This is a hand-over note from my visit to a regional waterways authority. They want an uncrewed electric survey boat that runs planned lines on rivers, reservoirs and harbours and logs depth against satellite position. It replaces a crewed launch where the water is shallow, foul or unsafe. They buy by tender, and several sister bodies will call off the same contract, so plan on 300 boats a year.

One person must carry it from van to bank, so ready to survey it may weigh 25 kg. With the aerials off it must fit a shelf 1.2 m long, 0.65 m wide and 0.45 m high. It has to float in 0.2 m of water, reach 6 m/s against a current, and survey for 3 hours at 2 m/s. They also ask for 30 kg of payload for instruments of their own.

The tender calls for IP67, in fresh and salt water, and the boat must stay afloat if its bottom is holed. Heading must hold within 1 degree beside steel piling, where a compass is useless. The operator, up to 1 km away, needs a live picture in nearly every direction and a warning of obstacles ahead.

Two things are fixed. The sounder's 200 kHz transducer is 60 mm across and 40 mm high, and must look straight down from undisturbed water. Power comes from the battery pack that they already stock: 32.4 V, 748 Wh, 86 x 185 x 144 mm, 4.5 kg. Changing packs must not interrupt the log. Crews want to replace a damaged drive on the bank with hand tools.

This is a premium product: bids are scored on function first, though price still counts. We build marine instruments. We lay up no composites, and 300 boats a year won't pay for a steel mould a metre long.

**Design reasoning**

## What the water and the carrier ask

Survey speed should take about 300 W in all, so three hours need 900 Wh. One pack holds 748 Wh and falls short; two hold 1,496 Wh. They weigh 9 kg, and the sounder 0.84 kg. With 10 kg budgeted for the boat, that makes 19.84 kg. A count piece by piece comes nearer 22.7 kg, so I take 220 N for the whole boat hanging on one handle. The other large load is thrust: 150 N from each drive with the boat held still.

## Two drives sunk into the hull

A single propeller with a rudder steers poorly at walking pace and needs a moving seal for the rudder. I use two fixed thrusters, 149 mm either side of the centreline. With one stopped, the other turns the boat with 150 N x 0.149 m = 22 N m.

Hung wholly below the keel, a 98 mm duct would reach 60 mm deeper than it does here. The estimated draught of 150 mm would become 210 mm and break the limit. So each thruster lies partly in a tunnel of 49.6 mm radius, and its duct stands only 38 mm below the keel. A slotted guard covers the motor ahead of the duct.

A catamaran would leave the transducer on a strut between its hulls, or off the centreline in one of them. A single hull puts it flush in the keel, between the packs.

## Three formed skins and a chamber

A metre-long injection mould is ruled out. Rotomoulded polyethylene needs thicker walls and glues badly. Hull, deck and inner skin are therefore vacuum-formed ABS, 2.5, 2.5 and 1.5 mm thick, with leaning sides and rounded corners so that they leave their tools. Their flanges are glued into one 6.5 mm edge, under a wire-cored rubber rail.

The inner skin makes a dry bay with two pack slots. Below it, 340 g of poured foam at 32 kg/m³ fills 10.6 litres; it carries the floor and lifts about 10 kg if both skins are holed. The rest of the room between the skins is a watertight air chamber.

A hull that filled the whole 1.2 x 0.65 m would have a third more plan area. That adds some 2 kg of shell and uses up the mass allowance. I drew the smaller hull, and the payload suffers for it.

## Thrusters that come off from below

The propeller sits directly on the motor's shaft, which saves a gearbox. A rotor 24 mm in diameter and 56 mm long, with 22 kPa of shear in the air gap, gives 1.1 N m. The drive needs 1.06 N m at 7,200 rpm, which is 800 W; the peak is 1.6 N m. At that peak the 7.9 mm seal track sees 17 MPa in torsion, and a few times that at the cross-pin hole, against about 200 MPa of yield for 316 steel.

The propeller's 50 mm pitch at 120 turns a second advances 6 m/s. The nozzle then narrows the flow area about 1.6 times, so the jet leaves faster than the boat moves.

The forward 608 bearing takes the thrust both ways, and 150 N is roughly a tenth of its static rating. The aft one floats on a wave washer. Two lip seals with grease between them keep the water out. Housing, caps and mount are turned or milled from 6061 aluminium, and the water cools the motor directly.

Four M5 screws hold each mount. Thrust acts 51.7 mm below the hull's seat, and the screw pairs are 68 mm apart, so a pair pulls 150 x 51.7 / 68 = 114 N, or 57 N a screw. The leads end in a keyed plug that enters a sealed feed-through as the thruster goes up. To change one, the crew undoes two guard screws and four mount screws.

## Getting heat and current through a sealed boat

Each controller draws 800 / 0.85 / 32.4 = 29 A at rated torque and loses about 10 W. Foam up to 70 mm thick under a 97 x 65 mm heat sink would resist with well over 100 K/W. An aluminium post through both skins brings that to an estimated 2.3 K/W, so the sink stands about 23 K above the water.

Each pack comes in through a 110 A plug, two 50 A fuses in parallel and an ideal diode. Either pack alone keeps the electronics running, and thrust is halved while the other is out. Each motor has its own 60 A fuse.

## Everything passes one hatch

The hatch opening is 206 mm wide. A common equipment tray would have to reach both controllers, whose middles are 238 mm apart, and couldn't be lowered straight into place. Each unit goes in alone and is screwed down under the opening; the far end of each case slides under keepers. A pack is set down on skids and slid outboard into its slot. A foam chock and two straps then hold the pair.

The lid laps over a raised coaming. Four wing knobs squeeze a 4 mm sponge to 3 mm.

Power cores run in clips along the bay's sides, and most signal and aerial leads on the flange under the deck. Every lead between units ends in a plug.

## Seeing, hearing and knowing the heading

Two satellite antennas stand 771 mm apart on the centreline. One degree is 13.5 mm across that distance, which leaves room for antenna errors of several millimetres. Rod aerials on sprung feet raise the radio links above the deck.

The camera turns through 355 degrees under a clear dome. Its block weighs 18 g, about 8 mm off the tilt axis, and needs about 0.0015 N m; the geared stepper gives 0.03. The pan has 0.06 N m through an 18:42 gear pair and runs on a thin ball bearing. The radar faces forward on a plumb wall, so its 14-degree field keeps the horizon when the stern sits low.

## Tooling that 300 boats can carry

Small pieces justify simple moulds, even at one a boat: ducts, guards, controller hoods, handle halves, lenses, and the camera's base and dome. Their walls lean so that they leave the mould, and their cross holes are drilled or kept few. The handed propellers and the camera's inner parts are sintered nylon, which needs no tool. Brackets and plates are laser-cut. Motors, packs, sounder, transducer, radar, aerials and connectors are bought.

## Order of building

Inserts, feed-throughs, heat posts and the transducer well are bonded into the hull. The foam is poured against a waxed form of the inner skin; then the inner skin, the fitted deck, the rail and the bow fender follow. Thrusters go on from below, and the equipment, packs and lid from above. The transducer draws upward out of its well, with the boat ashore.

## Check against the note

- **Mass, 25 kg:** not shown yet. The 22.7 kg as drawn is an estimate less than a tenth under the limit, and over my 19.84 kg budget. The larger hull makes it 24.7 kg, too near the limit to call met before it is weighed, and puts 242 N on a handle instead of 220, for which handle and brackets must be worked out.
- **Shelf:** met, at about 1,058 x 550 x 384 mm over ducts, rail, fender and dome. The larger hull must still fit with all of these on.
- **Payload, 30 kg:** missed. The hull floats about 30 kg all up with its rail just dry, so some 7 kg of extra instruments is what it can work with. With 30 kg added it floats only on its sealed deck. The hull must fill the shelf's plan and lie level under the load: a third more area floats about 40 kg at today's trim, and levelling the 4 degrees adds some 35 mm x 0.46 m² = 16 kg. That 56 kg barely covers the 22.7 + 2 + 30 = 54.7 kg needed, so it must be checked on the new lines; the mass limit leaves only 0.3 kg for higher sides, payload bay, skids and stop button together. Room is missing too: the only place is the chock's, 88 x 140 x 125 mm, where 30 kg would have to be denser than lead, so the larger hull needs a payload bay.
- **Draught, 0.2 m:** estimated at 150 mm at the transom, and 171 mm at 30 kg all up; to be tested. With the full 30 kg of payload it is missed, at about 244 mm; lying level, the larger hull should carry it at about 170 mm, which its lines must confirm.
- **Speed, 6 m/s:** to be tested.
- **Three hours:** met on energy, 1,496 Wh against 900; the 300 W is to be tested. Full power lasts about 48 minutes.
- **IP67, heading, 1 km radio, planned lines and depth log:** to be tested.
- **Floating when holed:** not shown. Whether the foam's 10 kg and the dry bay carry the larger hull with its payload has to be worked out, then tested.
- **Salt water:** open. The stainless duct screws sit in aluminium with only a nylon patch; they need an insulating compound, and the thrusters a soak in brine.
- **Picture and obstacle warning:** met in layout, with 355 degrees of pan and a forward radar, whose range must still be set against the stopping distance from 6 m/s. The bow handle must be folded forward, out of the radar's field.
- **Transducer:** it fits, flush in the keel and ahead of the propellers, though a trial must show that no bubbles from the bow reach it. The boat's trim tilts it about 4 degrees, so "straight down" is missed and the log must correct for it. The packs must move forward until the boat lies level at survey speed, and the power box, hatch and camera just ahead of them must make room; how far has to be worked out with the larger hull.
- **Packs:** met. Either pack alone feeds the 12 V x 3 A = 36 W supply through its own diode, so the log runs on through a pack change.
- **Drive change on the bank:** met with hex keys, though the two guard screws need fresh thread lock each time.
- **Price:** not costed; the bid needs a parts and tooling cost at 300 a year.

Some weak spots remain. The boat trims about 4 degrees by the stern, which moves a sounding 0.7 m in 10 m of water unless the log corrects it. The ducts touch ground before the keel does, so each needs a skid beneath it, within the draught and mass limits. Inside a thruster, the forward bearing is bonded, so the nose cap must be warmed to free it. The flush power button is the only stop on the boat itself, and it stops the log too, so the drives stay live during a pack change. A raised, latching stop button on the deck must cut both drives and leave the log running; it costs one more sealed hole.

The larger hull with its payload bay, the shifted packs, the stop button and the skids are still missing from the model below, and I won't release it without all four.

design.py (build123d, millimetres) builds the pieces and their assembly, and ends with product, the parts list, where each made piece names the folder of its shop programs. Its other words: bodies: what moves as one, the first standing still; joins: how the copies of a body hold; joints: a tree, each at 0 in the pose drawn; holds_by: the pair that keeps a setting, or hand, or load; couples: gears, screws, belts and cables; cables: drawn only; order: each copy with the way it comes from, and how far; show: about six seconds of the product at work; yearly: how many are made in a year; spec: the ratings, loads, sizes and flows of such a product; drives: what moves each axis; tools: tool points with their payload; balances: it walks, flies, swims or balances. Part 1 of 4:

FILE: design.py
"""Uncrewed hydrographic survey boat. x runs to starboard, y forward from the transom, z up from the bottom of the ducts."""
import functools
import math
from collections import namedtuple

from build123d import *


# ---- Shells. An outline lists its starboard corners (x, y, radius) from aft to forward.
WALL = 2.5
DRAFT = math.tan(math.radians(3))
SHEER = 180  # top of the hull's flange
LINER_WALL = 1.5
DECK_FOOT = SHEER + LINER_WALL
FLANGE = 15  # beyond the deck's edge
DECK_EDGE = [(204, 0, 14), (257, 58, 14), (257, 283, 60), (204, 428, 200), (204, 600, 800), (172, 775, 600), (108, 930, 170), (0, 1008, 100)]
TOPSIDES = [(209, 0, 11), (203, 600, 800), (171, 775, 600), (113, 915, 14), (0, 1014, 105)]
TOPSIDE_FOOT, TOPSIDE_FLARE = 30, [8, 9, 26, 29, 60]  # how far each side has come in at that height
CHINE_R, ROOT_R, BLEND_R = 5.2, 5, 7  # edges of the bottom; roots of the flanges; other hollow corners
KEEL = 38
# y, half width and height of the keel pad, its step, deadrise
BOTTOM = [(-20, 63, KEEL, 9, 0.22), (250, 63, KEEL, 8, 0.19), (450, 63, KEEL, 7, 0.17), (620, 60, KEEL, 6, 0.2), (715, 52, 40, 6, 0.25),
          (780, 42, 46, 5, 0.3), (840, 28, 60, 5, 0.33), (890, 18, 82, 4, 0.33), (935, 13, 111, 4, 0.28), (990, 11, 158, 4, 0.25)]
SPONSON_R = 6
SPONSON = [(226.5, 200), (229.8, 137), (248.5, 160.5), (251, 200)]  # x, z of its core, which is rounded all over
SPONSON_ENDS = [((228, 41, 134), (-0.74, 0.67, 0.05)), ((228, 266, 134), (0, -0.44, 0.9)), ((250, 280, 180), (-0.93, -0.36, 0.06))]  # a point and the inward normal
THRUSTER_X, THRUSTER_Z = 149, 49
TUNNEL = [(-20, 49.6), (110, 49.6), (160, 44), (200, 29), (230, 4)]  # y, radius
POCKET_Y, POCKET_W, POCKET_RIM_R = (27, 149), 80, 4.5  # flat seat of the thruster's mount
TRANSDUCER_Y, TRANSDUCER_D, TRANSDUCER_H = 408, 60, 40
WELL_SPIGOT, WELL_D, WELL_SHOULDER, WELL_PCD = 66, 78, 86, 69  # the sleeve that takes the transducer through both skins
BOND_PLAY = 0.25  # of a pilot in its hole in a shell, for the adhesive

EDGE_R, TOP_R, EDGE_TOP = 4, 5, 195  # the deck's edge; edges of what stands on it
# y, half width and height of the house's top, the same of its foot, the same of the deck's edge, how soft the corners are
CAMBER = [(-25, 120, 262, 144, 221, 257, 195, 0), (50, 125, 262, 148, 221, 257, 195, 0), (160, 136, 262, 159, 221, 257, 195, 0),
          (270, 137, 262, 160, 221, 256, 195, 0), (350, 135, 262, 157, 220, 234, 195, 0), (440, 129, 262, 148, 220, 209, 195, 0),
          (520, 112, 262, 134, 223, 204, 195, 0.1), (600, 86, 258, 118, 228, 200, 195, 0.3), (680, 60, 252, 112, 229, 189, 195, 0.7),
          (750, 48, 245, 114, 224, 175, 195, 1), (810, 42, 232, 104, 217, 158, 195, 1), (860, 36, 219, 92, 208, 138, 195, 1),
          (910, 30, 207, 78, 201, 116, 194, 1), (955, 20, 199, 50, 196, 80, 193, 1), (1005, 14, 193, 36, 191, 60, 189, 1)]
HOUSE_TOP, AFT_RAKE = 262, 32  # the aft face leans forward by that angle from the top of the edge band
LID = [(135, 140, 38), (135, 300, 1200), (121, 485, 150), (76, 553, 36), (0, 567, 240)]
LID_LEAN = 0.12
LID_FOOT, LID_TOP, LID_CROWN_R, LID_SEAT = 265, 298, 1000, 290
COAMING_TOP, COAMING_INSET, OPENING_INSET = 282, 5, 32
LID_PLATE_T, LID_PLATE_INSET, LID_PLATE_W = 2.5, 7, 246
HATCH_GASKET_T, HATCH_GASKET_INSET, STUD_HOLE = 4, 11.5, 5.6  # squeezed by a quarter, and further by the knobs
KNOBS = [(s * x, y) for x, y in ((116, 191), (103, 458)) for s in (-1, 1)]
CAMERA_Y, PEDESTAL_TOP = 651, 296
PEDESTAL = [(68, CAMERA_Y - 69, 67), (68, CAMERA_Y + 36, 55), (41, CAMERA_Y + 73, 9)]
PEDESTAL_LEANS = [DRAFT, DRAFT, DRAFT, 0]  # its front is plumb, so that the radar looks along the keel; the sheet shrinks away from that wall of the tool
GNSS_AFT, GNSS_BASELINE = 84, 771
GNSS_SEATS = [(GNSS_AFT, 275), (GNSS_AFT + GNSS_BASELINE, 212)]  # y, z
GNSS_SEAT_R = 45
ANTENNA_AFT, ANTENNA_FORE = (193, 53, 207), (174, 572, 200)
AFT_FLAT, FORE_FLAT = [(-17, -50), (30, -50), (30, 17), (-17, 17)], [(-16, -50), (6, -62), (24, -62), (24, 16), (-16, 16)]
HANDLE_SPAN, BOW_HANDLE = 138, (906, 207, 11)  # between the legs' middles; y, z and slope of the bow pads
BUTTON_AT = (-96, 66)
# The lights lie on a slanted flat: its origin, the way that it runs and the way that it faces
LENS_AT, LENS_ALONG, LENS_UP = (136, 714, 210), (0, 1, 0), (0.39, 0.09, 1)
LENS = [(104, -1), (35, 26), (-96, -10), (-50, -23), (30, -20)]
LENS_RIDGE = [(68, -1), (24, 9), (-64, -10), (-40, -15), (22, -10)]
LENS_H, LENS_WALL = 15, 2
RAIL_H, RAIL_OUT, RAIL_IN, RAIL_RIB = 13.5, 18, 5, 4  # its height, outside and lips beyond the deck's edge, pitch of its ribs
RAIL_Z = (SHEER - WALL + DECK_FOOT + WALL) / 2
FENDER_WALL, FENDER_END = 5, 842

# ---- Thruster, measured along the shaft like y. In its own frame z runs forward and y up.
DUCT_R, DUCT_WALL, DUCT_FRONT, DUCT_KNEE, OUTLET, OUTLET_R = 49, 3, 28, -13, -50, 34
OUTLET_NECK, OUTLET_LIP, NECK_BLEND = 8, 4, 6  # the short straight mouth behind the duct's shoulder
VANES, VANE_SPAN, CONE_R, CONE_FRONT = 6, (-48, -28), 12, -16
VANE_CLOCK = {-1: 0, 1: 25}
PROP_R, PROP_HUB_R, PROP_AFT, PROP_LENGTH, PROP_PITCH, BLADES = 44, 13, -12, 22, 50, 3  # takes 790 W at 7200 rpm and 6 m/s
BLADE = [(7, 90, 6.5), (16, 80, 5.2), (25, 56, 3.7), (35, 36, 2.4), (45, 16, 1.5)]  # radius, angle from edge to edge, thickness
SHAFT_D, SHAFT_SEAT_D, SHAFT_AFT, SHAFT_THREAD, DRIVE_PIN = 8, 10, -23, 12, 7.5
BEARING_D, BEARING_W, BEARING_AT = 22, 7, (41, 128)  # 608
NOSE_SEAT_PLAY = 0.04  # for the retaining compound: the forward bearing takes the thrust both ways
CIRCLIP_GROOVE, CIRCLIP_T, CIRCLIP_RIM, CIRCLIP_LUG, CIRCLIP_EYE = (7.6, 0.9), 0.8, 1.5, 3.2, 1.2  # DIN 471 8 x 0.8; its groove's diameter and width
SEAL_D, SEAL_W, GREASE_ROOM = 16, 7, 4  # DIN 3760 8 x 16 x 7; the room between the two is packed with grease
TRACK_D = 7.9  # the seals' track before its hard chrome, which the aft bearing passes clear
HOUSING_D, HOUSING_AFT, HOUSING_LENGTH, HOUSING_FLAT = 54, 30, 116, 25
STATOR_D, STATOR_BORE, STATOR_AT, STATOR_LENGTH, NOSE_BORE = 46, 25, 54, 65, 44
ROTOR_D, ROTOR_LENGTH = 24, 56  # 22 kPa in the air gap give 1.1 N m
SPIGOT, CAP_FLANGE, CAP_BOSS_D, CAP_BOSS, CAP_SCREW, NOSE_LENGTH = 18, 4, 28, 14, 6, 22
CORD, GROOVE_W, GROOVE_DEPTH, GROOVE_AT = 2, 2.7, 1.5, 12  # O-rings of the caps
MOUTH_RELIEF, MOUTH_DEPTH, MOUTH_RAMP = 1.4, 9.2, 2  # the O-rings pass the screw holes unsqueezed
DUCT_ANGLES, DUCT_VENT = (210, 270, 330), (-5, 4)  # the duct's screws are reached from below; station and diameter of its two side holes
SPIDER_T, SPIDER_HUB_D, SPIDER_ARM, SPIDER_FOOT, SPIDER_R, SPIDER_PCD = 12, 46, 5, 9, 45.7, 37
SPIDER_AT = HOUSING_AFT - CAP_FLANGE - SPIDER_T
MOUNT_W, MOUNT_T, MOUNT_H, PYLON_W, MOUNT_SCREW_X, MOUNT_SCREW_AT = 74, 4, 26.7, 18, 32, (54, 122)
PYLON_L = HOUSING_LENGTH - 1  # it lies on the housing's flat, clear of both caps' flanges
PYLON_POCKET = -44, 20, 12  # from the middle: aft end, forward end, width
LEAD_AT, LEAD_D, PLUG_D, PLUG_FLAT, PLUG_L = 123.5, 8.6, 16, 6.5, 11  # the motor's leads and plugs, which a flat keys
THROUGH_D, THROUGH_FLANGE, THROUGH_PEG, THROUGH_TOP = 24, 38, (15.5, 3), 130  # feed-through; its peg's distance and diameter
BARREL_D, PLUG_BARREL, PLUG_RINGS, PLUG_KEY = 18, 10, (3.6, 7.5), 4.5  # the motor plug's barrel in the feed-through, its two O-rings, and the keyed nose beyond
THROUGH_RELIEF = 25, 1.7  # the mount clears the feed-through's end, whatever the hull's wall: diameter and depth
POCKET_ROOF = THRUSTER_Z + HOUSING_FLAT + MOUNT_H
CAP_SCREWS = (HOUSING_AFT + CAP_SCREW, HOUSING_AFT + HOUSING_LENGTH - CAP_SCREW)
# Guard: station, half width, depth under the shaft, height of its widest line
GUARD = [(DUCT_FRONT + 0.5, 49, 49, 0), (80, 49, 49, 0), (130, 49, 45, 0), (170, 46, 32, 1), (205, 37, 14, 5), (232, 24, -3, 12), (250, 14, -16, 22)]
GUARD_WALL, GUARD_RIM, GUARD_SLANT = 2.5, 11.7, 0.21  # the rim follows the bottom of the hull
GUARD_STRIP, GUARD_STRIP_END, GUARD_STRIP_H = (49.4, 52), 95, 11  # along each rim and on beside the duct: inside, outside; forward end; height
GUARD_SEAM, GUARD_HOLE = (34, 0.6), (74, 6)  # station and depth of the seam round its aft end; station and diameter of the hole in its outboard side
GUARD_SLOTS = [(11.5, 78, 205, 7.5), (23.5, 78, 196, 7.5), (34.5, 84, 180, 6.5), (43, 88, 150, 4.5)]  # from the middle; aft and forward end; width

# ---- Camera
DOME_R, DOME_WALL, DOME_Z, SHROUD_R = 40, 2, 343.8, 33
BASE_R, BASE_H, BASE_WALL, BASE_SCREW_R = 64, 25, 2.5, 52
CAMERA_GASKET_T = 8  # the white ring under the base
CHASSIS_FOOT = 7, 5.5  # three feet stand on the deck and set its squeeze
BASE_Z = PEDESTAL_TOP + CHASSIS_FOOT[1]
CAMERA_HOLE = 88
CHASSIS_R, CHASSIS_T, PAN_BEARING = 58, 3, (15, 24, 5)  # 6802
PAN_SEAT_PLAY = 0.1  # for the retaining compound
MODULE, PAN_TEETH, GEAR_Z, GEAR_T = 1, (42, 18), 10, 4
PAN_CENTRES = MODULE * sum(PAN_TEETH) / 2
PLATTER_Z, PLATTER_T, ARM_X, ARM_T = 16, 3, 12, 6
CRADLE_R, CRADLE_W, BLOCK_W, BLOCK_L = 21, 23, 15, 27
STEPPER_D, STEPPER_L, STEPPER_HOLES, STEPPER_SHAFT, STEPPER_FLAT, STEPPER_REACH = 15, 11, 20, 3, 1, 10
HOME_R, HOME_D, HOME_GAP, MAGNET = 26.5, 5, 1.5, (4, 2)  # the pan's home switch, under a magnet in the platter

# ---- Deck fittings
HANDLE_LEG, HANDLE_GRIP, HANDLE_T, HANDLE_REACH, HANDLE_BEND, HANDLE_TAIL, HANDLE_WALL = 19, 22, 17, 41, 29, 9, 3
BRACKET_T, BRACKET_L, BRACKET_HOLES, PIVOT_H = 1.5, 36, 22, 13
STERN_HANDLE_Z = 241  # of its brackets on the aft face
WASHER_T, BARREL_L, BARREL_THREAD = 0.8, 23, 12  # the pivot's barrel is short of the bracket's width, so that its screw sets the friction
RADAR, RADAR_Z, RADAR_SCREWS = (74, 48, 20), 275, 44
GNSS_D, GNSS_H = 66, 25
GNSS_THREAD, GNSS_SHANK = 12, 9  # M12 x 1, screwed in from outside
SOCKET_FLANGE, SOCKET_HOLES, SOCKET_T, N_THREAD, N_PITCH = 25.4, 18.26, 2, 15.9, 1.06  # N type, 5/8-24
FOOT_AT, FOOT_H, ROD_D, ROD_LENGTHS, WHIP_H = 9, 100, 18, {"long": 320, "short": 221}, 303
VENT_AT = (174, 531)

# ---- Inside the hull
BAY, FLOOR = [(172, 16, 25), (172, 610, 200), (120, 752, 40)], 123
PACK, PACK_X, PACK_Y, WELL_FLOOR = (86, 185, 144), 87, TRANSDUCER_Y, 66.5
SKID, SKID_AT = (30, 40, 14), (28, 67)  # a pack is set down on these four, under the hatch, and slides outboard into its slot
CHOCK, CHOCK_GRIP = (2 * PACK_X - PACK[0], 140, 125), (25, 40, 50)  # keeps the packs apart; diameter, depth and spacing of its two finger holes
CHOCK_FOOT, CHOCK_CHEEK = 44, 30  # it tapers to that width, which leads it in; height of the faces that the packs' tops bear on
NOOK_W, NOOK_DEPTH = 48, 13  # takes the transducer's lead up behind the packs' way
FOAM_END, FOAM_KEEL = 495, (110, 660)  # up to there it is as wide as the hull; width and end of its tongue under the power box
TEST_PLUG_AT = (78, 525)
STRAP_AT, STRAP_W, STRAP_T, ANCHOR_X, ANCHOR_H = (383, 470), 25, 1.5, 150, 8
CASE_W, CASE_H, CASE_WALL, CASE_FOOT, CASE_FOOT_T, CASE_PORT, CASE_MID_PORT = 130, 44, 2, 12, 3, 4.5, 3.8
END_T, END_GASKET_T, END_SQUEEZE = 4, 1, 0.2
BOARD_T, BOARD_Z, BOARD_W = 1.6, 10, CASE_W - 2 * CASE_WALL - 0.6
# Each unit passes the hatch. Its screws lie under the opening, and a case's far end slides under two keepers.
CONTROL_Y, CONTROL_L, POWER_Y, POWER_L, CASE_SCREW_X = 148, 131, 592, 121, 71.5
BOARD_NIP = 0.1  # a board stands so far out of each end of its case, and the gaskets hold it there
CONTROL_BOARD_L, POWER_BOARD_L = CONTROL_L + 2 * BOARD_NIP, POWER_L + 2 * BOARD_NIP
CONTROL_SCREWS, POWER_SCREWS = [(s * CASE_SCREW_X, 52) for s in (-1, 1)], [(-CASE_SCREW_X, s * 32) for s in (-1, 1)]
KEEPER_W, KEEPER_FOOT, KEEPER_LIP, KEEPER_T, KEEPER_AT = 25, 16, 7, 1.5, 42
# The main control's sockets (x, z): aft for the boat's leads, forward for the aerials and the user
SMALL_PORTS = {"port motor": (-26, 18), "port light": (-8.7, 18), "starboard light": (8.7, 18), "starboard motor": (26, 18), "sounder": (-17.3, 32.5), "radar": (17.3, 32.5)}
LARGE_PORTS = {"camera": (-47, 22), "supply": (47, 22)}
COAX_PORTS = [(x, 35) for x in (-50, -30, -10, 10, 30, 50)]
NETWORK_X, SIM_X, NETWORK_WINDOW, JACK_PEGS, JACK_PEG_Y = (-47, -26), -5, (17, 15), 11.43, CONTROL_BOARD_L / 2 - 11.05  # RJ45
# The sockets' own leads are plugged on the control board in one row, whose mouths face the open aft end of the case
HEADERS = {**{name: (x, -50) for name, x in (("camera", -51), ("pan", -38.5), ("tilt", -24.5), ("port motor", -13), ("port light", -4.5), ("starboard light", 4.5),
                                             ("sounder", 14), ("starboard motor", 24), ("radar", 34))}, "supply": (48, -47)}
SERVICE_LOOP, COAX_SLACK = 25, 20  # how far a socket's lead runs into the case, or a coax past its point, before it turns back
RADIO_AT = [(-8, 35), (-35, 32), (25, 57), (50, 57), (50, 23), (42, -5)]  # cellular, router, aft and forward satellite, UHF, link
# Power box: the pins of its pack and motor sockets, its round socket, its header, and the fuses under their window
INLET_AT, OUTLET_AT, POWER_PORT, POWER_HEADER = (-41, 43.5), (-3, 51), (35, 22), (35, 42)
FUSE_X, FUSE_Y, FUSE_WINDOW = (-50, -37, -24), 28, (-37, 40, 80)  # two in parallel for each pack, one for each motor; middle, width, length
ESC_AT, ESC_BOARD, ESC_HOLES, ESC_PINS = (119, 204), (50, 126), (42, 88), 53
ESC_PLUG, ESC_LEAD_X, HOOD_H, HOOD_WALL, HOOD_SEAT = (19, -3), 16, 17, 1.6, 2
SINK_L, SINK_W, SINK_T, SINK_FLANGE, PAD_T = 97, 65, 6, 39, 1
# Each heat sink lies on a post that goes down through both skins to the water. Its place; the height and deadrise of the bottom there
POST_AT, POST_FOOT_Z, POST_DEADRISE = (94, 219), 51.2, 11
POST_D, POST_HEAD, POST_COLLAR, POST_PROUD, POST_THREAD = 24, 32, 39, 1, 8  # the head stands proud of the floor, so that the sink bears on it alone
POST_SCREWS = [(-8, s * 7.5) for s in (-1, 1)]  # beside the hood, under the hatch
SOUNDER, SOUNDER_AT, SOUNDER_HOLES, SOUNDER_PORTS = (60, 54, 70), (36, 274), 72, [(17, -12), (17, 12)]
LIGHT_BOARD, LIGHT_AT, LIGHT_HOLE = (56, 14), (8, -2), 10.5  # the hole passes the lead's plug
CLIP_W, CLIP_FOOT, SMALL_CLIP, LARGE_CLIP = 18, 8, (5, 21), (6.5, 25)  # gap and reach
LANE_CLIPS, WALL_CLIPS, WALL_CLIP_Z, NOOK_CLIP_Z = (170, 340, 415, 485), (345, 505), 138, 104


# ---------------------------------------------------------------- Outlines and lofts
def shifted(before, corner, after, first, second):
    """Where a corner goes when the sides that meet in it move to their left."""
    a, b = (corner - before).normalized(), (after - corner).normalized()
    turn = a.cross(b).Z
    if abs(turn) > 0.12:
        return corner + (b * first - a * second) / turn
    return corner + Vector(0, 0, 1).cross(a * first + b * second) / (1 + a.dot(b))


def bends(half, inset=0.0, flare=None):
    """An outline that is symmetric about x = 0, moved in: the start, middle and end of the arc at each corner, anticlockwise."""
    ring = [*half, *((-x, y, r) for x, y, r in half[::-1] if x)]
    flare = flare or [0] * (len(ring) // 2 + 1)
    moves = [inset + flare[min(k, len(ring) - k)] for k in range(len(ring))]
    around = lambda items: zip(items[-1:] + items[:-1], items, items[1:] + items[:1])
    points = [shifted(*three, moves[k], moves[(k + 1) % len(ring)]) for k, three in enumerate(around([Vector(x, y) for x, y, _ in ring]))]
    arcs = []
    for (before, corner, after), (*_, radius) in zip(around(points), ring):
        a, b = (corner - before).normalized(), (after - corner).normalized()
        radius, angle = radius - math.copysign(1, a.cross(b).Z) * inset, math.radians(a.get_angle(b)) / 2
        arcs.append((corner - a * radius * math.tan(angle), corner + (b - a).normalized() * radius * (1 / math.cos(angle) - 1), corner + b * radius * math.tan(angle)))
    return arcs


def plan(half, z, inset=0.0, flare=None):
    """That outline as a face at height z."""
    arcs = [[p + Vector(0, 0, z) for p in arc] for arc in bends(half, inset, flare)]
    return Face(Wire([e for last, arc in zip(arcs[-1:] + arcs, arcs) for e in (Edge.make_line(last[2], arc[0]), Edge.make_three_point_arc(*arc))]))


def evenly(rows, count):
    """Rows at even steps, on curves that pass through the given ones and never overshoot them."""
    rates = [[(v - u) / (b[0] - a[0]) for u, v in zip(a, b)] for a, b in zip(rows, rows[1:])]
    slopes = [rates[0], *([2 * p * q / (p + q) if p * q > 0 else 0 for p, q in zip(a, b)] for a, b in zip(rates, rates[1:])), rates[-1]]
    out = []
    for i in range(count):
        y = rows[0][0] + (rows[-1][0] - rows[0][0]) * i / (count - 1)
        k = max(j for j in range(len(rows) - 1) if rows[j][0] <= y)
        h = rows[k + 1][0] - rows[k][0]
        t = (y - rows[k][0]) / h
        out.append([(1 + 2 * t) * (1 - t) ** 2 * a + t * (1 - t) ** 2 * h * p + t * t * (3 - 2 * t) * b + t * t * (t - 1) * h * q
                    for a, b, p, q in zip(rows[k], rows[k + 1], slopes[k], slopes[k + 1])])
    return out


def skin(stations, wall, back):
    """A solid through cross-sections, closed by a flat at height back. A station is y, the starboard corners (x, z) from the middle
    outward, and the shares of the two sides that each corner's blend takes. The skin is moved in by wall, square to itself."""
    lines = [[Vector(-x, z) for x, z in half[::-1]] + [Vector(x, z) for x, z in half] for _, half, _ in stations]
    inward, wires = math.copysign(1, back - lines[0][1].Y), []
    for k, (y, _, shares) in enumerate(stations):
        line, lo, hi = lines[k], max(k - 1, 0), min(k + 1, len(lines) - 1)
        ways = [(b - a).normalized() for a, b in zip(line, line[1:])]
        drift = [(b - a) / (stations[hi][0] - stations[lo][0]) for a, b in zip(lines[lo], lines[hi])]
        move = lambda side, corner: inward * wall * math.hypot(1, ways[side].cross(drift[corner]).Z)
        place = lambda p: Vector(p.X, y, p.Y)
        first, last = (line[i] + Vector(0, 0, 1).cross(ways[i]) * move(i, i) for i in (0, -1))
        edges, at = [], first
        for i, (share_in, share_out) in enumerate([s[::-1] for s in shares[::-1]] + shares, 1):
            corner = shifted(*line[i - 1:i + 2], move(i - 1, i), move(i, i))
            less = (corner - line[i]).dot(ways[i] - ways[i - 1]) / 2
            start = corner - ways[i - 1] * ((line[i] - line[i - 1]).length * share_in - less)
            end = corner + ways[i] * ((line[i + 1] - line[i]).length * share_out - less)
            edges += [Edge.make_line(place(at), place(start)), Edge.make_bezier(place(start), place(corner), place(end))]
            at = end
        rim = [at, last, Vector(last.X, back), Vector(first.X, back), first]
        wires.append(Wire(edges + [Edge.make_line(place(a), place(b)) for a, b in zip(rim, rim[1:])]))
    return Solid.make_loft(wires)


def flared(half, low, high, level, leans, inset=0.0):
    """An upright body that has that outline at height level. Each side leans in by its share of the height (out, if negative)."""
    leans = leans if isinstance(leans, list) else [leans] * (len(half) + 1)
    moves = lambda z: [(z - level) * lean + inset * (math.hypot(1, lean) - 1) for lean in leans]
    return Solid.make_loft([plan(half, z, inset, moves(z)).outer_wire() for z in (low, high)], True)


def creases(body, least=12):
    """The edges at which two faces meet at an angle."""
    sides = {}
    for face in body.faces():
        for edge in face.edges():
            sides.setdefault(edge, []).append(face)
    return [e for e, (a, *b) in sides.items() if b and a.normal_at(e @ 0.5).get_angle(b[0].normal_at(e @ 0.5)) > least]


def oblong(width, y0, y1, radius):
    """The outline of a rounded rectangle."""
    return [(width / 2, y0, radius), (width / 2, y1, radius)]


def hollow(corners, wall, depth=30, lean=1.0):
    """What sinks a flat with these corners (x, y) into a shell; its banks lean outward, and are rounded into the flat."""
    points = [Vector(*p) for p in corners]
    ring = lambda z: [shifted(*three, -z * lean, -z * lean) + Vector(0, 0, BLEND_R + z) for three in zip(points[-1:] + points[:-1], points, points[1:] + points[:1])]
    low, high = ring(0), ring(depth)
    banks = [[a, b, c, d] for a, b, c, d in zip(low, low[1:] + low[:1], high[1:] + high[:1], high)]
    return offset(Solid(Shell([Face(Wire.make_polygon(face)) for face in (low[::-1], high, *banks)])), BLEND_R + wall)


def edge_radius(outside, wall):
    """The sheet fills the inside of an edge a little."""
    return outside - 0.8 * wall


def root_radius(outside, wall):
    return outside + 0.8 * wall


def turned(points):
    """Revolves a profile of (radius, z) about Z, in the open BuildPart."""
    with BuildSketch(Plane.XZ) as profile:
        Polygon(*points, align=None)
    return revolve(profile.sketch, Axis.Z)


LOW = (Align.CENTER, Align.CENTER, Align.MIN)
HIGH = (Align.CENTER, Align.CENTER, Align.MAX)
SIDES = (-1, 1)


# ---------------------------------------------------------------- Shells
# Each body is the outside of a shell at wall = 0, and the room inside it at its wall.
def sponson_body(wall):
    with BuildPart() as sponson:
        with BuildSketch(Plane.XZ):
            Polygon(*SPONSON, align=None)
        extrude(amount=-400)
        for point, normal in SPONSON_ENDS:
            split(bisect_by=Plane(point, z_dir=normal))
        offset(amount=SPONSON_R - wall)
    return sponson.part


def tunnel_body(wall):
    rows = [(r + wall * math.hypot(1, (r - TUNNEL[max(k - 1, 0)][1]) / 35), y) for k, (y, r) in enumerate(TUNNEL)]
    with BuildPart() as tunnel:
        with BuildSketch():
            with BuildLine():
                Polyline(rows[-1], (0, rows[-1][1]), (0, rows[0][1]), rows[0], rows[1])
                Spline(*rows[1:], tangents=[(0, 1), (-1, 1)])
            make_face()
        revolve(axis=Axis.Y)
    return Pos(THRUSTER_X, 0, THRUSTER_Z) * Rot(0, 90, 0) * tunnel.part


def rounded_top(body, radius):
    return body.fillet(radius, body.faces().sort_by(Axis.Z)[-1].edges())


def roots(body, level):
    """The edges at which a shell's sides leave its flange."""
    flange = body.faces().filter_by(Plane.XY).filter_by_position(Axis.Z, level - 0.1, level + 0.1).sort_by(SortBy.AREA)[-1]
    return [edge for wire in flange.inner_wires() for edge in wire.edges()]


@functools.cache
def hull_body(wall):
    leans = [-flare / (SHEER - TOPSIDE_FOOT) for flare in TOPSIDE_FLARE]
    sides = flared(TOPSIDES, TOPSIDE_FOOT, SHEER + 10, SHEER, leans, wall)
    bottom = skin([(y, [(w, z), (w + 5, z + step), (230, z + step + rise * (225 - w))], [(2.3 / w, 0.46), (0.46, 0.03)])
                   for y, w, z, step, rise in evenly(BOTTOM, 13)], wall, 300)
    tunnel, sponson = tunnel_body(wall), sponson_body(wall)
    pocket = rounded_top(Pos(THRUSTER_X) * flared(oblong(POCKET_W, *POCKET_Y, 18), POCKET_ROOF - 55, POCKET_ROOF + wall, POCKET_ROOF, [0.5, DRAFT, 0.8], -wall), root_radius(ROOT_R, wall))
    flange = Solid.extrude(plan(DECK_EDGE, SHEER - WALL + wall, -FLANGE - wall), (0, 0, 30))
    both = lambda body: [body, mirror(body, Plane.YZ)]
    tunnels, sponsons, pockets = both(tunnel), both(sponson), both(pocket)
    with BuildPart() as body:
        add(sides)
        add(bottom, mode=Mode.INTERSECT)
        add(tunnels, mode=Mode.SUBTRACT)
        fillet([e for e in creases(body.part) if e.bounding_box().min.Z < SHEER], edge_radius(CHINE_R, wall))
        add(pockets, mode=Mode.SUBTRACT)
        fillet(body.edges(Select.NEW), edge_radius(POCKET_RIM_R, wall))
        add([flange, *sponsons])
        fillet(roots(body.part, SHEER - WALL + wall), root_radius(ROOT_R, wall))
    return body.part


def drills(holes):
    """Each hole is a place, whose z points out of the shell, and a diameter."""
    return [Solid.make_cylinder(d / 2, 4 * WALL, Plane(place).offset(-2 * WALL)) for place, d in holes]


def hull_holes():
    roof = [m * Pos(0, 0, POCKET_ROOF - m.position.Z) for m in MOUNTS]
    seats = [((0, LEAD_Y), THROUGH_D), ((0, LEAD_Y - THROUGH_PEG[0]), THROUGH_PEG[1]), *((p, 5 + INSERT_PILOT) for p in mount_screws())]
    return [(Pos(0, TRANSDUCER_Y, KEEL) * FLIP, WELL_SPIGOT + BOND_PLAY), *((r * Pos(*p) * FLIP, d + BOND_PLAY) for p, d in seats for r in roof),
            *((p * POST_FOOT.location * FLIP, POST_D + BOND_PLAY) for p in POSTS)]


@functools.cache
def make_hull():
    outside, room = hull_body(0), hull_body(WALL)
    with BuildPart() as hull:
        add(outside)
        add(room, mode=Mode.SUBTRACT)
        add(drills(hull_holes()), mode=Mode.SUBTRACT)
    return hull.part


def lens_plane(side):
    up = Vector(side * LENS_UP[0], *LENS_UP[1:]).normalized()
    along = Vector(LENS_ALONG)
    return Plane((side * LENS_AT[0], *LENS_AT[1:]), along - up * along.dot(up), up)


def lens_corners(corners, side):
    return [(u, -side * v) for u, v in corners][::-side]


@functools.cache
def deck_body(wall):
    rake = math.tan(math.radians(AFT_RAKE))
    sides = flared(DECK_EDGE, DECK_FOOT - 3, HOUSE_TOP + 10, EDGE_TOP, [rake] * 2 + [DRAFT] * 6, wall)
    top = skin([(y, [(xh, zh), (xf, zf), (xe + 25, ze - 25 * (zf - ze) / (xe - xf))], [(0.03 + 0.44 * soft, 0.17 + 0.3 * soft), (0.35 + 0.1 * soft, 0.14 + 0.3 * soft)])
                for y, xh, zh, xf, zf, xe, ze, soft in evenly(CAMBER, 24)], wall, 150)
    (x0, y0, _), (x1, y1, _) = DECK_EDGE[:2]
    band = [Plane((0, wall, EDGE_TOP), z_dir=(0, 1, -DRAFT))]
    band += [Plane((s * x0, y0, EDGE_TOP), z_dir=Vector(s * (y0 - y1), x1 - x0).normalized() - Vector(0, 0, DRAFT)).offset(wall) for s in SIDES]
    band = [plane.offset(0.8) * Box(500, 500, 20, align=HIGH) for plane in band]
    coaming = rounded_top(flared(LID, HOUSE_TOP - 35, COAMING_TOP - wall, LID_FOOT, LID_LEAN, COAMING_INSET + wall), edge_radius(TOP_R, wall))
    pedestal = rounded_top(flared(PEDESTAL, EDGE_TOP + 15, PEDESTAL_TOP - wall, PEDESTAL_TOP, PEDESTAL_LEANS, wall), edge_radius(TOP_R, wall))
    (aft_y, aft_z), (fore_y, fore_z) = GNSS_SEATS
    seat, floor = GNSS_SEAT_R - 0.78 * wall, GNSS_D / 2 + 3.5 + wall / 2
    mound = rounded_top(Pos(0, aft_y, aft_z - wall) * Cone(seat + 10, seat, 40, align=HIGH), edge_radius(TOP_R, wall))
    well = Pos(0, fore_y, fore_z - wall) * FLIP * rounded_top(Cone(floor + 28, floor, 40, align=HIGH), root_radius(BLEND_R, wall))
    pads = [BOW_PAD * Pos(s * HANDLE_SPAN / 2) * rounded_top(flared(oblong(26, -20, 20, 9), -14, -wall, 0, 0.85, wall), edge_radius(3.5, wall)) for s in SIDES]
    flats = [Pos(s * x, y, z) * hollow([(s * u, v) for u, v in corners][::s], wall, 30, 0.75) for (x, y, z), corners in ((ANTENNA_AFT, AFT_FLAT), (ANTENNA_FORE, FORE_FLAT)) for s in SIDES]
    flats += [lens_plane(s) * hollow(lens_corners(LENS, s), wall, 12) for s in SIDES]
    flange = Solid.extrude(plan(DECK_EDGE, DECK_FOOT + WALL - wall, -FLANGE - wall), (0, 0, -30))
    with BuildPart() as body:
        add(sides)
        add(top, mode=Mode.INTERSECT)
        fillet([e for e in creases(body.part) if e.bounding_box().max.Z > DECK_FOOT], edge_radius(EDGE_R, wall))
        add([well, *flats, *band], mode=Mode.SUBTRACT)
        for feature, radius in ((coaming, BLEND_R), (pedestal, BLEND_R), *((low, ROOT_R) for low in (mound, *pads))):
            add(feature)
            fillet(body.edges(Select.NEW), root_radius(radius, wall))
        add(flange)
        fillet(roots(body.part, DECK_FOOT + WALL - wall), root_radius(ROOT_R, wall))
    return body.part


def deck_holes():
    return [*((Pos(x, y, COAMING_TOP), 7) for x, y in KNOBS), *((Pos(x, CAMERA_Y + y, PEDESTAL_TOP), CLEARANCE[3]) for x, y in BASE_SCREWS),
            *((p, SOCKET_HOLE) for p in SOCKETS), *((p, CLEARANCE[3]) for p in SOCKET_SCREWS), *((p, CLEARANCE[4]) for p in BRACKET_SCREWS),
            *((p, GNSS_THREAD + 0.5) for p in GNSS), (RADAR_PAD, 11),
            *((RADAR_PAD * Pos(s * RADAR_SCREWS / 2, 0), CLEARANCE[3]) for s in SIDES), *((p * Pos(LIGHT_LEAD, 0), LIGHT_HOLE) for p in LIGHTS),
            (BUTTON, BUTTON_THREAD + 0.5), (VENT, 12.5)]


@functools.cache
def make_deck():
    opening = Solid.extrude(plan(LID, COAMING_TOP - 8, OPENING_INSET), (0, 0, 12))
    outside, room = deck_body(0), deck_body(WALL)
    with BuildPart() as deck:
        add(outside)
        add(room, mode=Mode.SUBTRACT)
        add([opening, *drills([(Pos(0, CAMERA_Y, PEDESTAL_TOP), CAMERA_HOLE), *deck_holes()])], mode=Mode.SUBTRACT)
    return deck.part


@functools.cache
def lid_body(wall):
    skirt = flared(LID, LID_FOOT - 10, LID_TOP + 5, LID_FOOT, LID_LEAN, wall)
    with BuildPart() as body:
        with BuildSketch(Plane.XZ):
            with Locations((0, LID_TOP - LID_CROWN_R)):
                Circle(LID_CROWN_R - wall)
        extrude(amount=-600)
        add(skirt, mode=Mode.INTERSECT)
        fillet([e for e in creases(body.part) if e.bounding_box().min.Z > LID_FOOT], 4 - wall)
        with Locations(*((x, y, LID_SEAT - wall) for x, y in KNOBS)):
            Cone(8 + wall / 3, 18 + wall / 3, 7, align=LOW, mode=Mode.SUBTRACT)
    return body.part


@functools.cache
def make_hatch_lid():
    outside, room = lid_body(0), lid_body(WALL)
    with BuildPart() as lid:
        add(outside)
        split(bisect_by=Plane.XY.offset(LID_FOOT))
        add(room, mode=Mode.SUBTRACT)
        with Locations(*KNOBS):
            Hole(7 / 2)
    return lid.part


def lid_plate_outline():
    with BuildSketch() as outline:
        add(plan(LID, 0, LID_PLATE_INSET))
        Rectangle(LID_PLATE_W, 600, align=(Align.CENTER, Align.MIN), mode=Mode.INTERSECT)
        with Locations(*KNOBS):
            Circle(7 / 2, mode=Mode.SUBTRACT)
    return outline.sketch


def make_lid_plate():
    """The lid's flat inner skin, on which the gasket seals."""
    with BuildPart() as plate:
        extrude(lid_plate_outline(), LID_PLATE_T, dir=(0, 0, 1))
    return plate.part


def make_lid_core():
    """Rigid foam fills the crown, and makes a stiff sandwich of lid and plate"""
    room = lid_body(WALL)
    with BuildPart() as core:
        extrude(Pos(0, 0, LID_SEAT - WALL) * lid_plate_outline(), LID_TOP - LID_SEAT + WALL, dir=(0, 0, 1))
        add(room, mode=Mode.INTERSECT)
    return core.part


def make_hatch_gasket():
    with BuildPart() as gasket:
        extrude(plan(LID, 0, HATCH_GASKET_INSET), HATCH_GASKET_T, dir=(0, 0, 1))
        extrude(plan(LID, 0, OPENING_INSET - 1), HATCH_GASKET_T, dir=(0, 0, 1), mode=Mode.SUBTRACT)
        with Locations(*KNOBS):
            Hole(STUD_HOLE / 2)
    return gasket.part


@functools.cache
def liner_body(wall):
    """The equipment bay with the two slots for the packs; here wall = 0 is the side that shows."""
    def tub(half, floor, level):
        body = flared(half, floor - wall, SHEER + 10, level, -DRAFT, -wall)
        return body.fillet(TOP_R + 0.9 * wall, body.faces().sort_by(Axis.Z)[0].edges())
    half, aft, fore = PACK_X + PACK[0] / 2 + 1, PACK_Y - PACK[1] / 2 - 1, PACK_Y + PACK[1] / 2 + 1
    bay = tub(BAY, FLOOR, SHEER)
    slots = tub([(NOOK_W / 2, aft - NOOK_DEPTH, 8), (NOOK_W / 2 + NOOK_DEPTH, aft, 12), (half, aft, 6), (half, fore, 6)], WELL_FLOOR, WELL_FLOOR)
    skid = flared(oblong(SKID[0], -SKID[1] / 2, SKID[1] / 2, 8), WELL_FLOOR - 10, WELL_FLOOR + SKID[2] - wall, WELL_FLOOR, DRAFT, wall)
    skid = rounded_top(skid, edge_radius(TOP_R, wall))
    flange = Solid.extrude(plan(DECK_EDGE, DECK_FOOT - wall, -FLANGE - LINER_WALL + wall), (0, 0, 30))
    with BuildPart() as body:
        add(slots)
        with Locations((0, PACK_Y)):
            with GridLocations(2 * SKID_AT[0], 2 * SKID_AT[1], 2, 2):
                add(skid, mode=Mode.SUBTRACT)
        fillet(body.edges(Select.NEW), root_radius(3, wall))
        add([bay, flange])
        for level in (DECK_FOOT, FLOOR):
            fillet(roots(body.part, level - wall), edge_radius(4.5, wall))
    return body.part


def liner_holes():
    """Each is closed by what is bonded in it."""
    return [(Pos(0, TRANSDUCER_Y, WELL_FLOOR), WELL_D + 2 * BOND_PLAY), *((Pos(s * POST_AT[0], POST_AT[1], FLOOR), POST_HEAD + 1) for s in SIDES),
            *((Pos(s * THRUSTER_X, LEAD_AT, FLOOR), THROUGH_D + 1) for s in SIDES), (TEST_PLUG, GNSS_THREAD + 0.5), *((p, 4 + INSERT_PILOT + BOND_PLAY) for p in FLOOR_SCREWS)]


@functools.cache
def make_inner_skin():
    outside, room = liner_body(LINER_WALL), liner_body(0)
    with BuildPart() as liner:
        add(outside)
        add(room, mode=Mode.SUBTRACT)
        add(drills(liner_holes()), mode=Mode.SUBTRACT)
    return liner.part


def make_buoyancy_foam():
    """Rigid foam under the bay: it backs the bottom, carries the floor, and keeps the boat afloat if both skins are holed.
    The rest of the room between the skins is one watertight air chamber"""
    with BuildSketch() as outline:
        Rectangle(4 * BAY[0][0], FOAM_END, align=(Align.CENTER, Align.MIN))
        Rectangle(*FOAM_KEEL, align=(Align.CENTER, Align.MIN))
    with BuildPart() as room:
        extrude(outline.sketch, FLOOR)
        add(hull_body(WALL), mode=Mode.INTERSECT)
    between, liner = room.solids().sort_by(SortBy.VOLUME)[-1], liner_body(LINER_WALL)
    around = lambda places, profile: [p * Solid.revolve(Face(Wire.make_polygon([(r, 0, z) for r, z in profile])), 360, Axis.Z) for p in places]
    insert = lambda d: [(0, -1), (INSERT_FLANGE / 2, -1), *insert_back(d, INSERT_FLANGE)]
    bonded = [*around(MOUNT_INSERTS, insert(5)), *around(FLOOR_INSERTS, insert(4)), *around(POSTS, POST_BLANK),
              *around(THROUGHS, [(0, 0), *THROUGH_OUTSIDE, (0, THROUGH_OUTSIDE[-1][1])]), *around([WELL], [(0, 0), *WELL_OUTSIDE, (0, WELL_H)])]
    with BuildPart() as foam:
        add(between)
        add(liner, mode=Mode.SUBTRACT)
        add(bonded, mode=Mode.SUBTRACT)
    return foam.part


def make_rub_rail():
    """Steel-cored edge trim, pushed over the three flanges; the carrier shows as ribs."""
    ribs = []
    outer = bends(DECK_EDGE, -RAIL_OUT)
    for last, arc in ((outer[-2], outer[-1]), (outer[-1], outer[0]), (outer[0], outer[1])):
        run = arc[0] - last[2]
        count = round(run.length / RAIL_RIB)
        ribs += [Plane(last[2] + run * (k + 0.5) / count, run, (0, 0, 1)) * Box(1.2, 1, RAIL_H) for k in range(count)]
    for corner in (Edge.make_three_point_arc(*outer[k]) for k in (-2, -1, 0, 1)):
        count = round(corner.length / RAIL_RIB)
        ribs += [Plane(corner @ ((k + 0.5) / count), corner % ((k + 0.5) / count), (0, 0, 1)) * Box(1.2, 1, RAIL_H) for k in range(count)]
    with BuildPart() as rail:
        extrude(plan(DECK_EDGE, 0, -RAIL_OUT), RAIL_H / 2, both=True)
        fillet(rail.edges().filter_by(Plane.XY), RAIL_H / 2 - 1)
        extrude(plan(DECK_EDGE, 0, -RAIL_IN), RAIL_H, both=True, mode=Mode.SUBTRACT)
        extrude(plan(DECK_EDGE, 0, -FLANGE - 0.1), WALL + LINER_WALL / 2, both=True, mode=Mode.SUBTRACT)
        add(ribs, mode=Mode.SUBTRACT)
    return rail.part


def fender_room():
    with BuildPart() as room:
        extrude(plan(DECK_EDGE, 0, -RAIL_OUT - 0.1), RAIL_H / 2, both=True)
        fillet(room.edges().filter_by(Plane.XY), RAIL_H / 2 - 1)
        extrude(plan(DECK_EDGE, 0, -RAIL_IN + 1.5), 2 * RAIL_H, both=True)
    return room.part


def make_bow_fender():
    """A sleeve over the rail."""
    half = RAIL_H / 2 + FENDER_WALL
    with BuildPart() as fender:
        extrude(plan(DECK_EDGE, 0, -RAIL_OUT - FENDER_WALL), half, both=True)
        fillet(fender.edges().filter_by(Plane.XY), half - 1)
        split(bisect_by=Plane.XZ.offset(-FENDER_END), keep=Keep.BOTTOM)
        for s in SIDES:
            split(bisect_by=Plane((0, FENDER_END, s * (RAIL_H / 2 + 1)), z_dir=(0, 0.3, -s)))
        add(fender_room(), mode=Mode.SUBTRACT)
    return fender.part


def lens_body(side, wall):
    def ring(corners, z, inset):
        points = [Vector(*p) for p in lens_corners(corners, side)]
        return Face(Wire.make_polygon([shifted(*three, inset, inset) + Vector(0, 0, z) for three in zip(points[-1:] + points[:-1], points, points[1:] + points[:1])]))
    with BuildPart() as body:
        loft([ring(LENS, 0, 0.3 + 1.4 * wall), ring(LENS_RIDGE, LENS_H - wall, 0.4 * wall)], ruled=True)
    return body.part


def make_light_lens(side):
    with BuildPart() as lens:
        add(lens_body(side, 0))
        add(lens_body(side, LENS_WALL), mode=Mode.SUBTRACT)
    return lens.part


# ---------------------------------------------------------------- Standard parts
# Thread size: head diameter and height, key size
CAP_HEAD = {3: (5.5, 3, 2.5), 4: (7, 4, 3), 5: (8.5, 5, 4)}
BUTTON_HEAD = {3: (5.7, 1.65, 2), 4: (7.6, 2.2, 2.5)}
SUNK_HEAD = {3: (6.72, 1.86, 2), 4: (8.96, 2.48, 2.5)}
PAN_HEAD = {2.2: (4.2, 1.8, 1.5), 2.9: (5.5, 2.4, 2)}
NUT = {6: (10, 5.2, 7)}  # across flats, height, height with the nylon ring
CLEARANCE = {3: 3.4, 4: 4.5, 5: 5.5, 6: 6.6}


def make_screw(head, d, length):
    across, high, key = head[d]
    top = 0 if head is SUNK_HEAD else high
    if head is SUNK_HEAD:
        crown = [(d / 2, -high), (across / 2, 0)]
    elif head is CAP_HEAD:
        crown = [(d / 2, 0), (across / 2, 0), (across / 2, 0.9 * high), (across / 2 - 0.1 * high, high)]
    else:
        crown = [(d / 2, 0), (across / 2, 0), (across / 2, 0.2 * high), (0.4 * across, 0.65 * high), (0.26 * across, high)]
    tip = (0.3, 0.8 * d) if head is PAN_HEAD else (0.38 * d, 0.12 * d)
    with BuildPart() as screw:
        turned([(0, -length), (tip[0], -length), (d / 2, tip[1] - length), *crown, (0, top)])
        with BuildSketch(Plane.XY.offset(top)):
            RegularPolygon(key / 2, 6, major_radius=False)
        extrude(amount=-0.55 * high, mode=Mode.SUBTRACT)
    return screw.part


def make_lock_nut(d):
    flats, high, over_ring = NUT[d]
    with BuildPart() as nut:
        with BuildSketch():
            RegularPolygon(flats / 2, 6, major_radius=False)
        extrude(amount=high)
        Cylinder(0.45 * flats, over_ring, align=LOW)
        Hole(d / 2)
    return nut.part


def make_ring(outside, bore, width):
    """Washers, bearing rings and the magnet rotor."""
    with BuildPart() as ring:
        Cylinder(outside / 2, width, align=LOW)
        Hole(bore / 2)
    return ring.part


def make_lip_seal():
    with BuildPart() as seal:
        r = SHAFT_D / 2
        turned([(r + 0.7, 0), (r - 0.2, 1.2), (r + 0.7, 2.4), (r + 0.7, SEAL_W), (SEAL_D / 2, SEAL_W), (SEAL_D / 2, 0)])
    return seal.part


def make_o_ring(bore, cord):
    with BuildPart() as ring:
        Torus((bore + cord) / 2, cord / 2)
    return ring.part


def make_pin(d, length):
    with BuildPart() as pin:
        Cylinder(d / 2, length, align=LOW)
        chamfer(pin.edges().filter_by(GeomType.CIRCLE), 0.1 * d)
    return pin.part


INSERT_H, INSERT_DEPTH, INSERT_FLANGE, INSERT_PILOT = 14, 12.5, 17, 2


def insert_back(d, flange):
    return [(flange / 2, 1.5), (d / 2 + 2, 1.5), (d / 2 + 2, INSERT_H), (0, INSERT_H)]


def make_bond_insert(d, flange=INSERT_FLANGE, wall=0.0):
    """Bonded behind a shell; given the shell's wall, it has a pilot that enters the hole."""
    r, end = (d + INSERT_PILOT) / 2, BOND_PLAY - wall
    face = [(d / 2, end), (r - 0.3, end), (r, end + 0.3), (r, 0)] if wall else [(d / 2, 0)]
    with BuildPart() as insert:
        turned([*face, (flange / 2, 0), *insert_back(d, flange), (0, INSERT_DEPTH), (d / 2, INSERT_DEPTH)])
    return insert.part


# ---------------------------------------------------------------- Thruster
def radial(angle, radius, z):
    """The plane at which a screw enters toward the shaft; 90 is the top."""
    way = Vector(math.cos(math.radians(angle)), math.sin(math.radians(angle)))
    return Plane(way * radius + Vector(0, 0, z), (0, 0, 1), way)


def tapped(d, depth):
    """A blind thread at each of the open Locations, with the drill's hole and point beyond it."""
    core, beyond = TAP_DRILL[d] / 2, depth + DRILL_PAST
    Cylinder(d / 2, depth, align=HIGH, mode=Mode.SUBTRACT)
    Cylinder(core, beyond, align=HIGH, mode=Mode.SUBTRACT)
    with Locations((0, 0, -beyond)):
        Cone(0, core, core / math.tan(math.radians(59)), align=HIGH, mode=Mode.SUBTRACT)


TAP_DRILL, DRILL_PAST = {3: 2.5, 4: 3.3}, 2.5
ARM_ANGLES, SPIDER_SCREWS = (90, *DUCT_ANGLES), (45, 135, 225, 315)
CAP_THREADS = [(90, 4), (270, 4), (0, 3), (180, 3)]  # angle and size: mount, guard, and one each side
CAP_THREAD_DEPTH, AXIAL_THREAD_DEPTH, FOOT_THREAD_DEPTH = 9.5, 9, 8.5

SPIGOT_PLAY, MOUTH_PLAY = 0.04, 0.25  # a cap centres behind its O-ring; the wet step before it and the spider's boss have room for the anodising and a jointing compound
BEARING_FLOOR = 0.7  # room for the wave spring behind the aft bearing
NOSE_RELIEF = 15, 32  # diameter and depth; it clears the inner ring, the circlip and the shaft's end, and lightens the nose
STATOR_END = STATOR_AT + STATOR_LENGTH - HOUSING_AFT
HOUSING_OUTSIDE = [(HOUSING_D / 2 - 0.3, 0), (HOUSING_D / 2, 0.3), (HOUSING_D / 2, HOUSING_LENGTH - 0.3), (HOUSING_D / 2 - 0.3, HOUSING_LENGTH)]


def mouth(bore):
    """From an end of the housing inward: lead-in, relief past the screw holes, and the ramp onto the O-ring's seat."""
    r = (bore + MOUTH_RELIEF) / 2
    return [(r + 0.3, 0), (r, 0.8), (r, MOUTH_DEPTH), (bore / 2, MOUTH_DEPTH + MOUTH_RAMP)]


HOUSING_PROFILE = [*HOUSING_OUTSIDE, *((r, HOUSING_LENGTH - z) for r, z in mouth(NOSE_BORE)), (NOSE_BORE / 2, STATOR_END), (STATOR_D / 2, STATOR_END), *mouth(STATOR_D)[::-1]]


def make_motor_housing():
    with BuildPart() as housing:
        turned(HOUSING_PROFILE)
        split(bisect_by=Plane.XZ.offset(-HOUSING_FLAT))
        for z in (CAP_SCREW, HOUSING_LENGTH - CAP_SCREW):
            for angle, d in CAP_THREADS:
                with Locations(radial(angle, HOUSING_D / 2, z)):
                    Cylinder(CLEARANCE[d] / 2, 7, align=HIGH, mode=Mode.SUBTRACT)
        with Locations(radial(90, HOUSING_FLAT, LEAD_AT - HOUSING_AFT)):
            Cylinder(LEAD_D / 2, 7, align=HIGH, mode=Mode.SUBTRACT)
    return housing.part


def step_radius(bore):
    return (bore + MOUTH_RELIEF - MOUTH_PLAY) / 2


def spigot_profile(bore, seat):
    """From the face that meets the housing (z = 0) over the O-ring's groove to the mouth of the bearing seat, which has the radius seat."""
    r, floor, step = (bore - SPIGOT_PLAY) / 2, bore / 2 - GROOVE_DEPTH, step_radius(bore)
    return [(HOUSING_D / 2, 0), (step, 0), (step, MOUTH_DEPTH - 0.6), (r, MOUTH_DEPTH + 0.4), (r, GROOVE_AT), (floor, GROOVE_AT), (floor, GROOVE_AT + GROOVE_W), (r, GROOVE_AT + GROOVE_W),
            (r, SPIGOT - 0.6), (r - 0.6, SPIGOT), (seat + 0.4, SPIGOT), (seat, SPIGOT - 0.4)]


def cap_threads(bore):
    for angle, d in CAP_THREADS:
        with Locations(radial(angle, step_radius(bore), CAP_SCREW)):
            tapped(d, CAP_THREAD_DEPTH)


CAP_END, THROAT_D = -CAP_FLANGE - CAP_BOSS, 12
AFT_SEAT = [(r, SPIGOT - BEARING_W - BEARING_FLOOR) for r in (BEARING_D / 2, THROAT_D / 2)]
SEAL_SEAT = [(SEAL_D / 2 + 0.4, CAP_END), (SEAL_D / 2, CAP_END + 1), *((d / 2, CAP_END + 2 * SEAL_W + GREASE_ROOM) for d in (SEAL_D, THROAT_D))]
BOSS_R = (CAP_BOSS_D - MOUTH_PLAY) / 2
CAP_BACK = [(BOSS_R - 1, CAP_END), (BOSS_R, CAP_END + 1), (BOSS_R, -CAP_FLANGE), (HOUSING_D / 2 - 2, -CAP_FLANGE), (HOUSING_D / 2, 2 - CAP_FLANGE)]


def make_aft_cap():
    with BuildPart() as cap:
        turned([*spigot_profile(STATOR_D, AFT_SEAT[0][0]), *AFT_SEAT, *SEAL_SEAT[::-1], *CAP_BACK])
        cap_threads(STATOR_D)
        with Locations(*(Plane(radial(a, SPIDER_PCD / 2, -CAP_FLANGE).origin, z_dir=(0, 0, -1)) for a in SPIDER_SCREWS)):
            tapped(3, AXIAL_THREAD_DEPTH)
    return cap.part


NOSE_SEAT = [(d / 2, SPIGOT - BEARING_W) for d in (BEARING_D + NOSE_SEAT_PLAY, NOSE_RELIEF[0])]
NOSE_ARC = [(HOUSING_D / 2, -2), (HOUSING_D / 2 - 8, -NOSE_LENGTH + 7), (3, -NOSE_LENGTH)]


def make_nose_cap():
    relief, deep = NOSE_RELIEF
    with BuildPart() as cap:
        with BuildSketch(Plane.XZ):
            with BuildLine():
                Polyline(NOSE_ARC[0], *spigot_profile(NOSE_BORE, NOSE_SEAT[0][0]), *NOSE_SEAT, (relief / 2, SPIGOT - deep), (0, SPIGOT - deep), (0, -NOSE_LENGTH), NOSE_ARC[2])
                ThreePointArc(*NOSE_ARC)
            make_face()
        revolve(axis=Axis.Z)
        cap_threads(NOSE_BORE)
    return cap.part


SHAFT_SHOULDERS = BEARING_AT[0] + BEARING_W - SHAFT_AFT, BEARING_AT[1] - SHAFT_AFT
CIRCLIP_GROOVE_AT = SHAFT_SHOULDERS[1] + BEARING_W
CIRCLIP_FLANK = CIRCLIP_GROOVE_AT + CIRCLIP_GROOVE[1]  # the circlip bears on it when the boat goes astern
SHAFT_LENGTH = CIRCLIP_GROOVE_AT + 2.5
SHAFT_RELIEF = 4.6, 2  # diameter and width, behind the M6 thread
TRACK_END = SHAFT_SHOULDERS[0] - BEARING_W - 2
SHAFT_TAIL = [(2.3, 0), (3, 0.7), (3, SHAFT_THREAD), (TRACK_D / 2 - 0.5, SHAFT_THREAD), (TRACK_D / 2, SHAFT_THREAD + 1.2), (TRACK_D / 2, TRACK_END), (SHAFT_D / 2, TRACK_END + 1),
              *((d / 2, SHAFT_SHOULDERS[0]) for d in (SHAFT_D, SHAFT_SEAT_D))]
SHAFT_NOSE = [(SHAFT_D / 2 - 0.5, SHAFT_LENGTH), (SHAFT_D / 2, SHAFT_LENGTH - 0.5), *((d / 2, SHAFT_SHOULDERS[1]) for d in (SHAFT_D, SHAFT_SEAT_D))]


def make_shaft():
    relief, wide = SHAFT_RELIEF
    with BuildPart() as shaft:
        turned([(0, 0), *SHAFT_TAIL[:2], (3, SHAFT_THREAD - wide), (relief / 2, SHAFT_THREAD - wide), (relief / 2, SHAFT_THREAD), *SHAFT_TAIL[3:], *SHAFT_NOSE[::-1], (0, SHAFT_LENGTH)])
        with Locations(radial(0, 0, DRIVE_PIN - SHAFT_AFT)):
            Cylinder(1.5, SHAFT_SEAT_D, mode=Mode.SUBTRACT)
        with BuildSketch(Plane.XY.offset(CIRCLIP_GROOVE_AT)):
            Circle(SHAFT_SEAT_D / 2)
            Circle(CIRCLIP_GROOVE[0] / 2, mode=Mode.SUBTRACT)
        extrude(amount=CIRCLIP_GROOVE[1], mode=Mode.SUBTRACT)
    return shaft.part


def make_circlip():
    """As it sits in its groove: the rim tapers toward the gap, where two lugs have eyes for the pliers."""
    r, taper, gap, eye_at = CIRCLIP_GROOVE[0] / 2, 0.3, 1.2, (2.1, 4.9)
    with BuildPart() as circlip:
        with BuildSketch():
            with Locations((0, -taper)):
                Circle(r + CIRCLIP_RIM - taper)
            with Locations(*((s * eye_at[0], eye_at[1]) for s in SIDES)):
                Circle(CIRCLIP_LUG / 2)
                Circle(CIRCLIP_EYE / 2, mode=Mode.SUBTRACT)
            Circle(r, mode=Mode.SUBTRACT)
            Rectangle(gap, SHAFT_D, align=LOW[1:], mode=Mode.SUBTRACT)
        extrude(amount=CIRCLIP_T)
    return circlip.part


def make_stator():
    """The laminated stack with its potted end turns."""
    ends = (STATOR_LENGTH - ROTOR_LENGTH) / 2
    with BuildPart() as stator:
        r, bore = STATOR_D / 2 - 0.02, STATOR_BORE / 2
        turned([(bore + 2, 0), (r - 1, 0), (r, 1), (r, STATOR_LENGTH), (bore + 2, STATOR_LENGTH), (bore, STATOR_LENGTH - ends), (bore, ends)])
    return stator.part


def spider_outline():
    with BuildSketch() as outline:
        Circle(SPIDER_HUB_D / 2)
        with Locations(*(Rot(0, 0, a) for a in ARM_ANGLES)):
            Polygon((0, -SPIDER_ARM / 2), (SPIDER_R - 15, -SPIDER_ARM / 2), (SPIDER_R - 10, -SPIDER_FOOT / 2 + 0.5), (SPIDER_R + 1, -SPIDER_FOOT / 2), (SPIDER_R + 1, SPIDER_FOOT / 2),
                    (SPIDER_R - 10, SPIDER_FOOT / 2 - 0.5), (SPIDER_R - 15, SPIDER_ARM / 2), (0, SPIDER_ARM / 2), align=None)
        Circle(SPIDER_R, mode=Mode.INTERSECT)
        fillet([v for v in outline.vertices() if math.hypot(v.X, v.Y) < SPIDER_R - 14], 4.5)
    return outline.sketch


def make_spider():
    """The four-armed base that carries the duct on the motor."""
    with BuildPart() as spider:
        extrude(spider_outline(), SPIDER_T)
        Hole(CAP_BOSS_D / 2)
        with PolarLocations(SPIDER_PCD / 2, len(SPIDER_SCREWS), SPIDER_SCREWS[0]):
            Hole(CLEARANCE[3] / 2)
            Cone(SUNK_HEAD[3][0] / 2, 0, SUNK_HEAD[3][0] / 2, align=LOW, mode=Mode.SUBTRACT)
        with Locations(*(radial(a, SPIDER_R, SPIDER_T / 2) for a in DUCT_ANGLES)):
            tapped(3, FOOT_THREAD_DEPTH)
    return spider.part


def nozzle(wall):
    """The outside of the duct, or at its wall the inside, as a solid; z = 0 is its front."""
    knee, end = DUCT_KNEE - DUCT_FRONT, OUTLET - DUCT_FRONT
    r, mouth = DUCT_R - wall + knee * math.tan(math.radians(0.7)), OUTLET_R + OUTLET_LIP * (not wall)
    neck = Vector(mouth + OUTLET_NECK * DRAFT, end + OUTLET_NECK + wall / 3)
    with BuildPart() as body:
        with BuildSketch(Plane.XZ) as profile:
            with BuildLine():
                side = Polyline(neck, (mouth, end), (0, end), (0, 0), (DUCT_R - wall, 0), (r, knee))
                TangentArc(side @ 1, side @ 0, tangent=side % 1)
            make_face()
            fillet(profile.vertices().sort_by_distance(neck)[0], NECK_BLEND + wall)
        revolve(axis=Axis.Z)
    return body.part


DUCT_SCREW_Z = SPIDER_AT + SPIDER_T / 2 - DUCT_FRONT
DUCT_SCREW_R = DUCT_R - 0.3
DUCT_VENTS = [radial(a, DUCT_SCREW_R, DUCT_VENT[0] - DUCT_FRONT) for a in DUCT_ANGLES[::2]]


def duct_blank():
    with BuildPart() as duct:
        add(nozzle(0))
        fillet(duct.edges().filter_by(GeomType.CIRCLE).sort_by(Axis.Z)[0], 2)
        add(nozzle(DUCT_WALL), mode=Mode.SUBTRACT)
    return duct.part
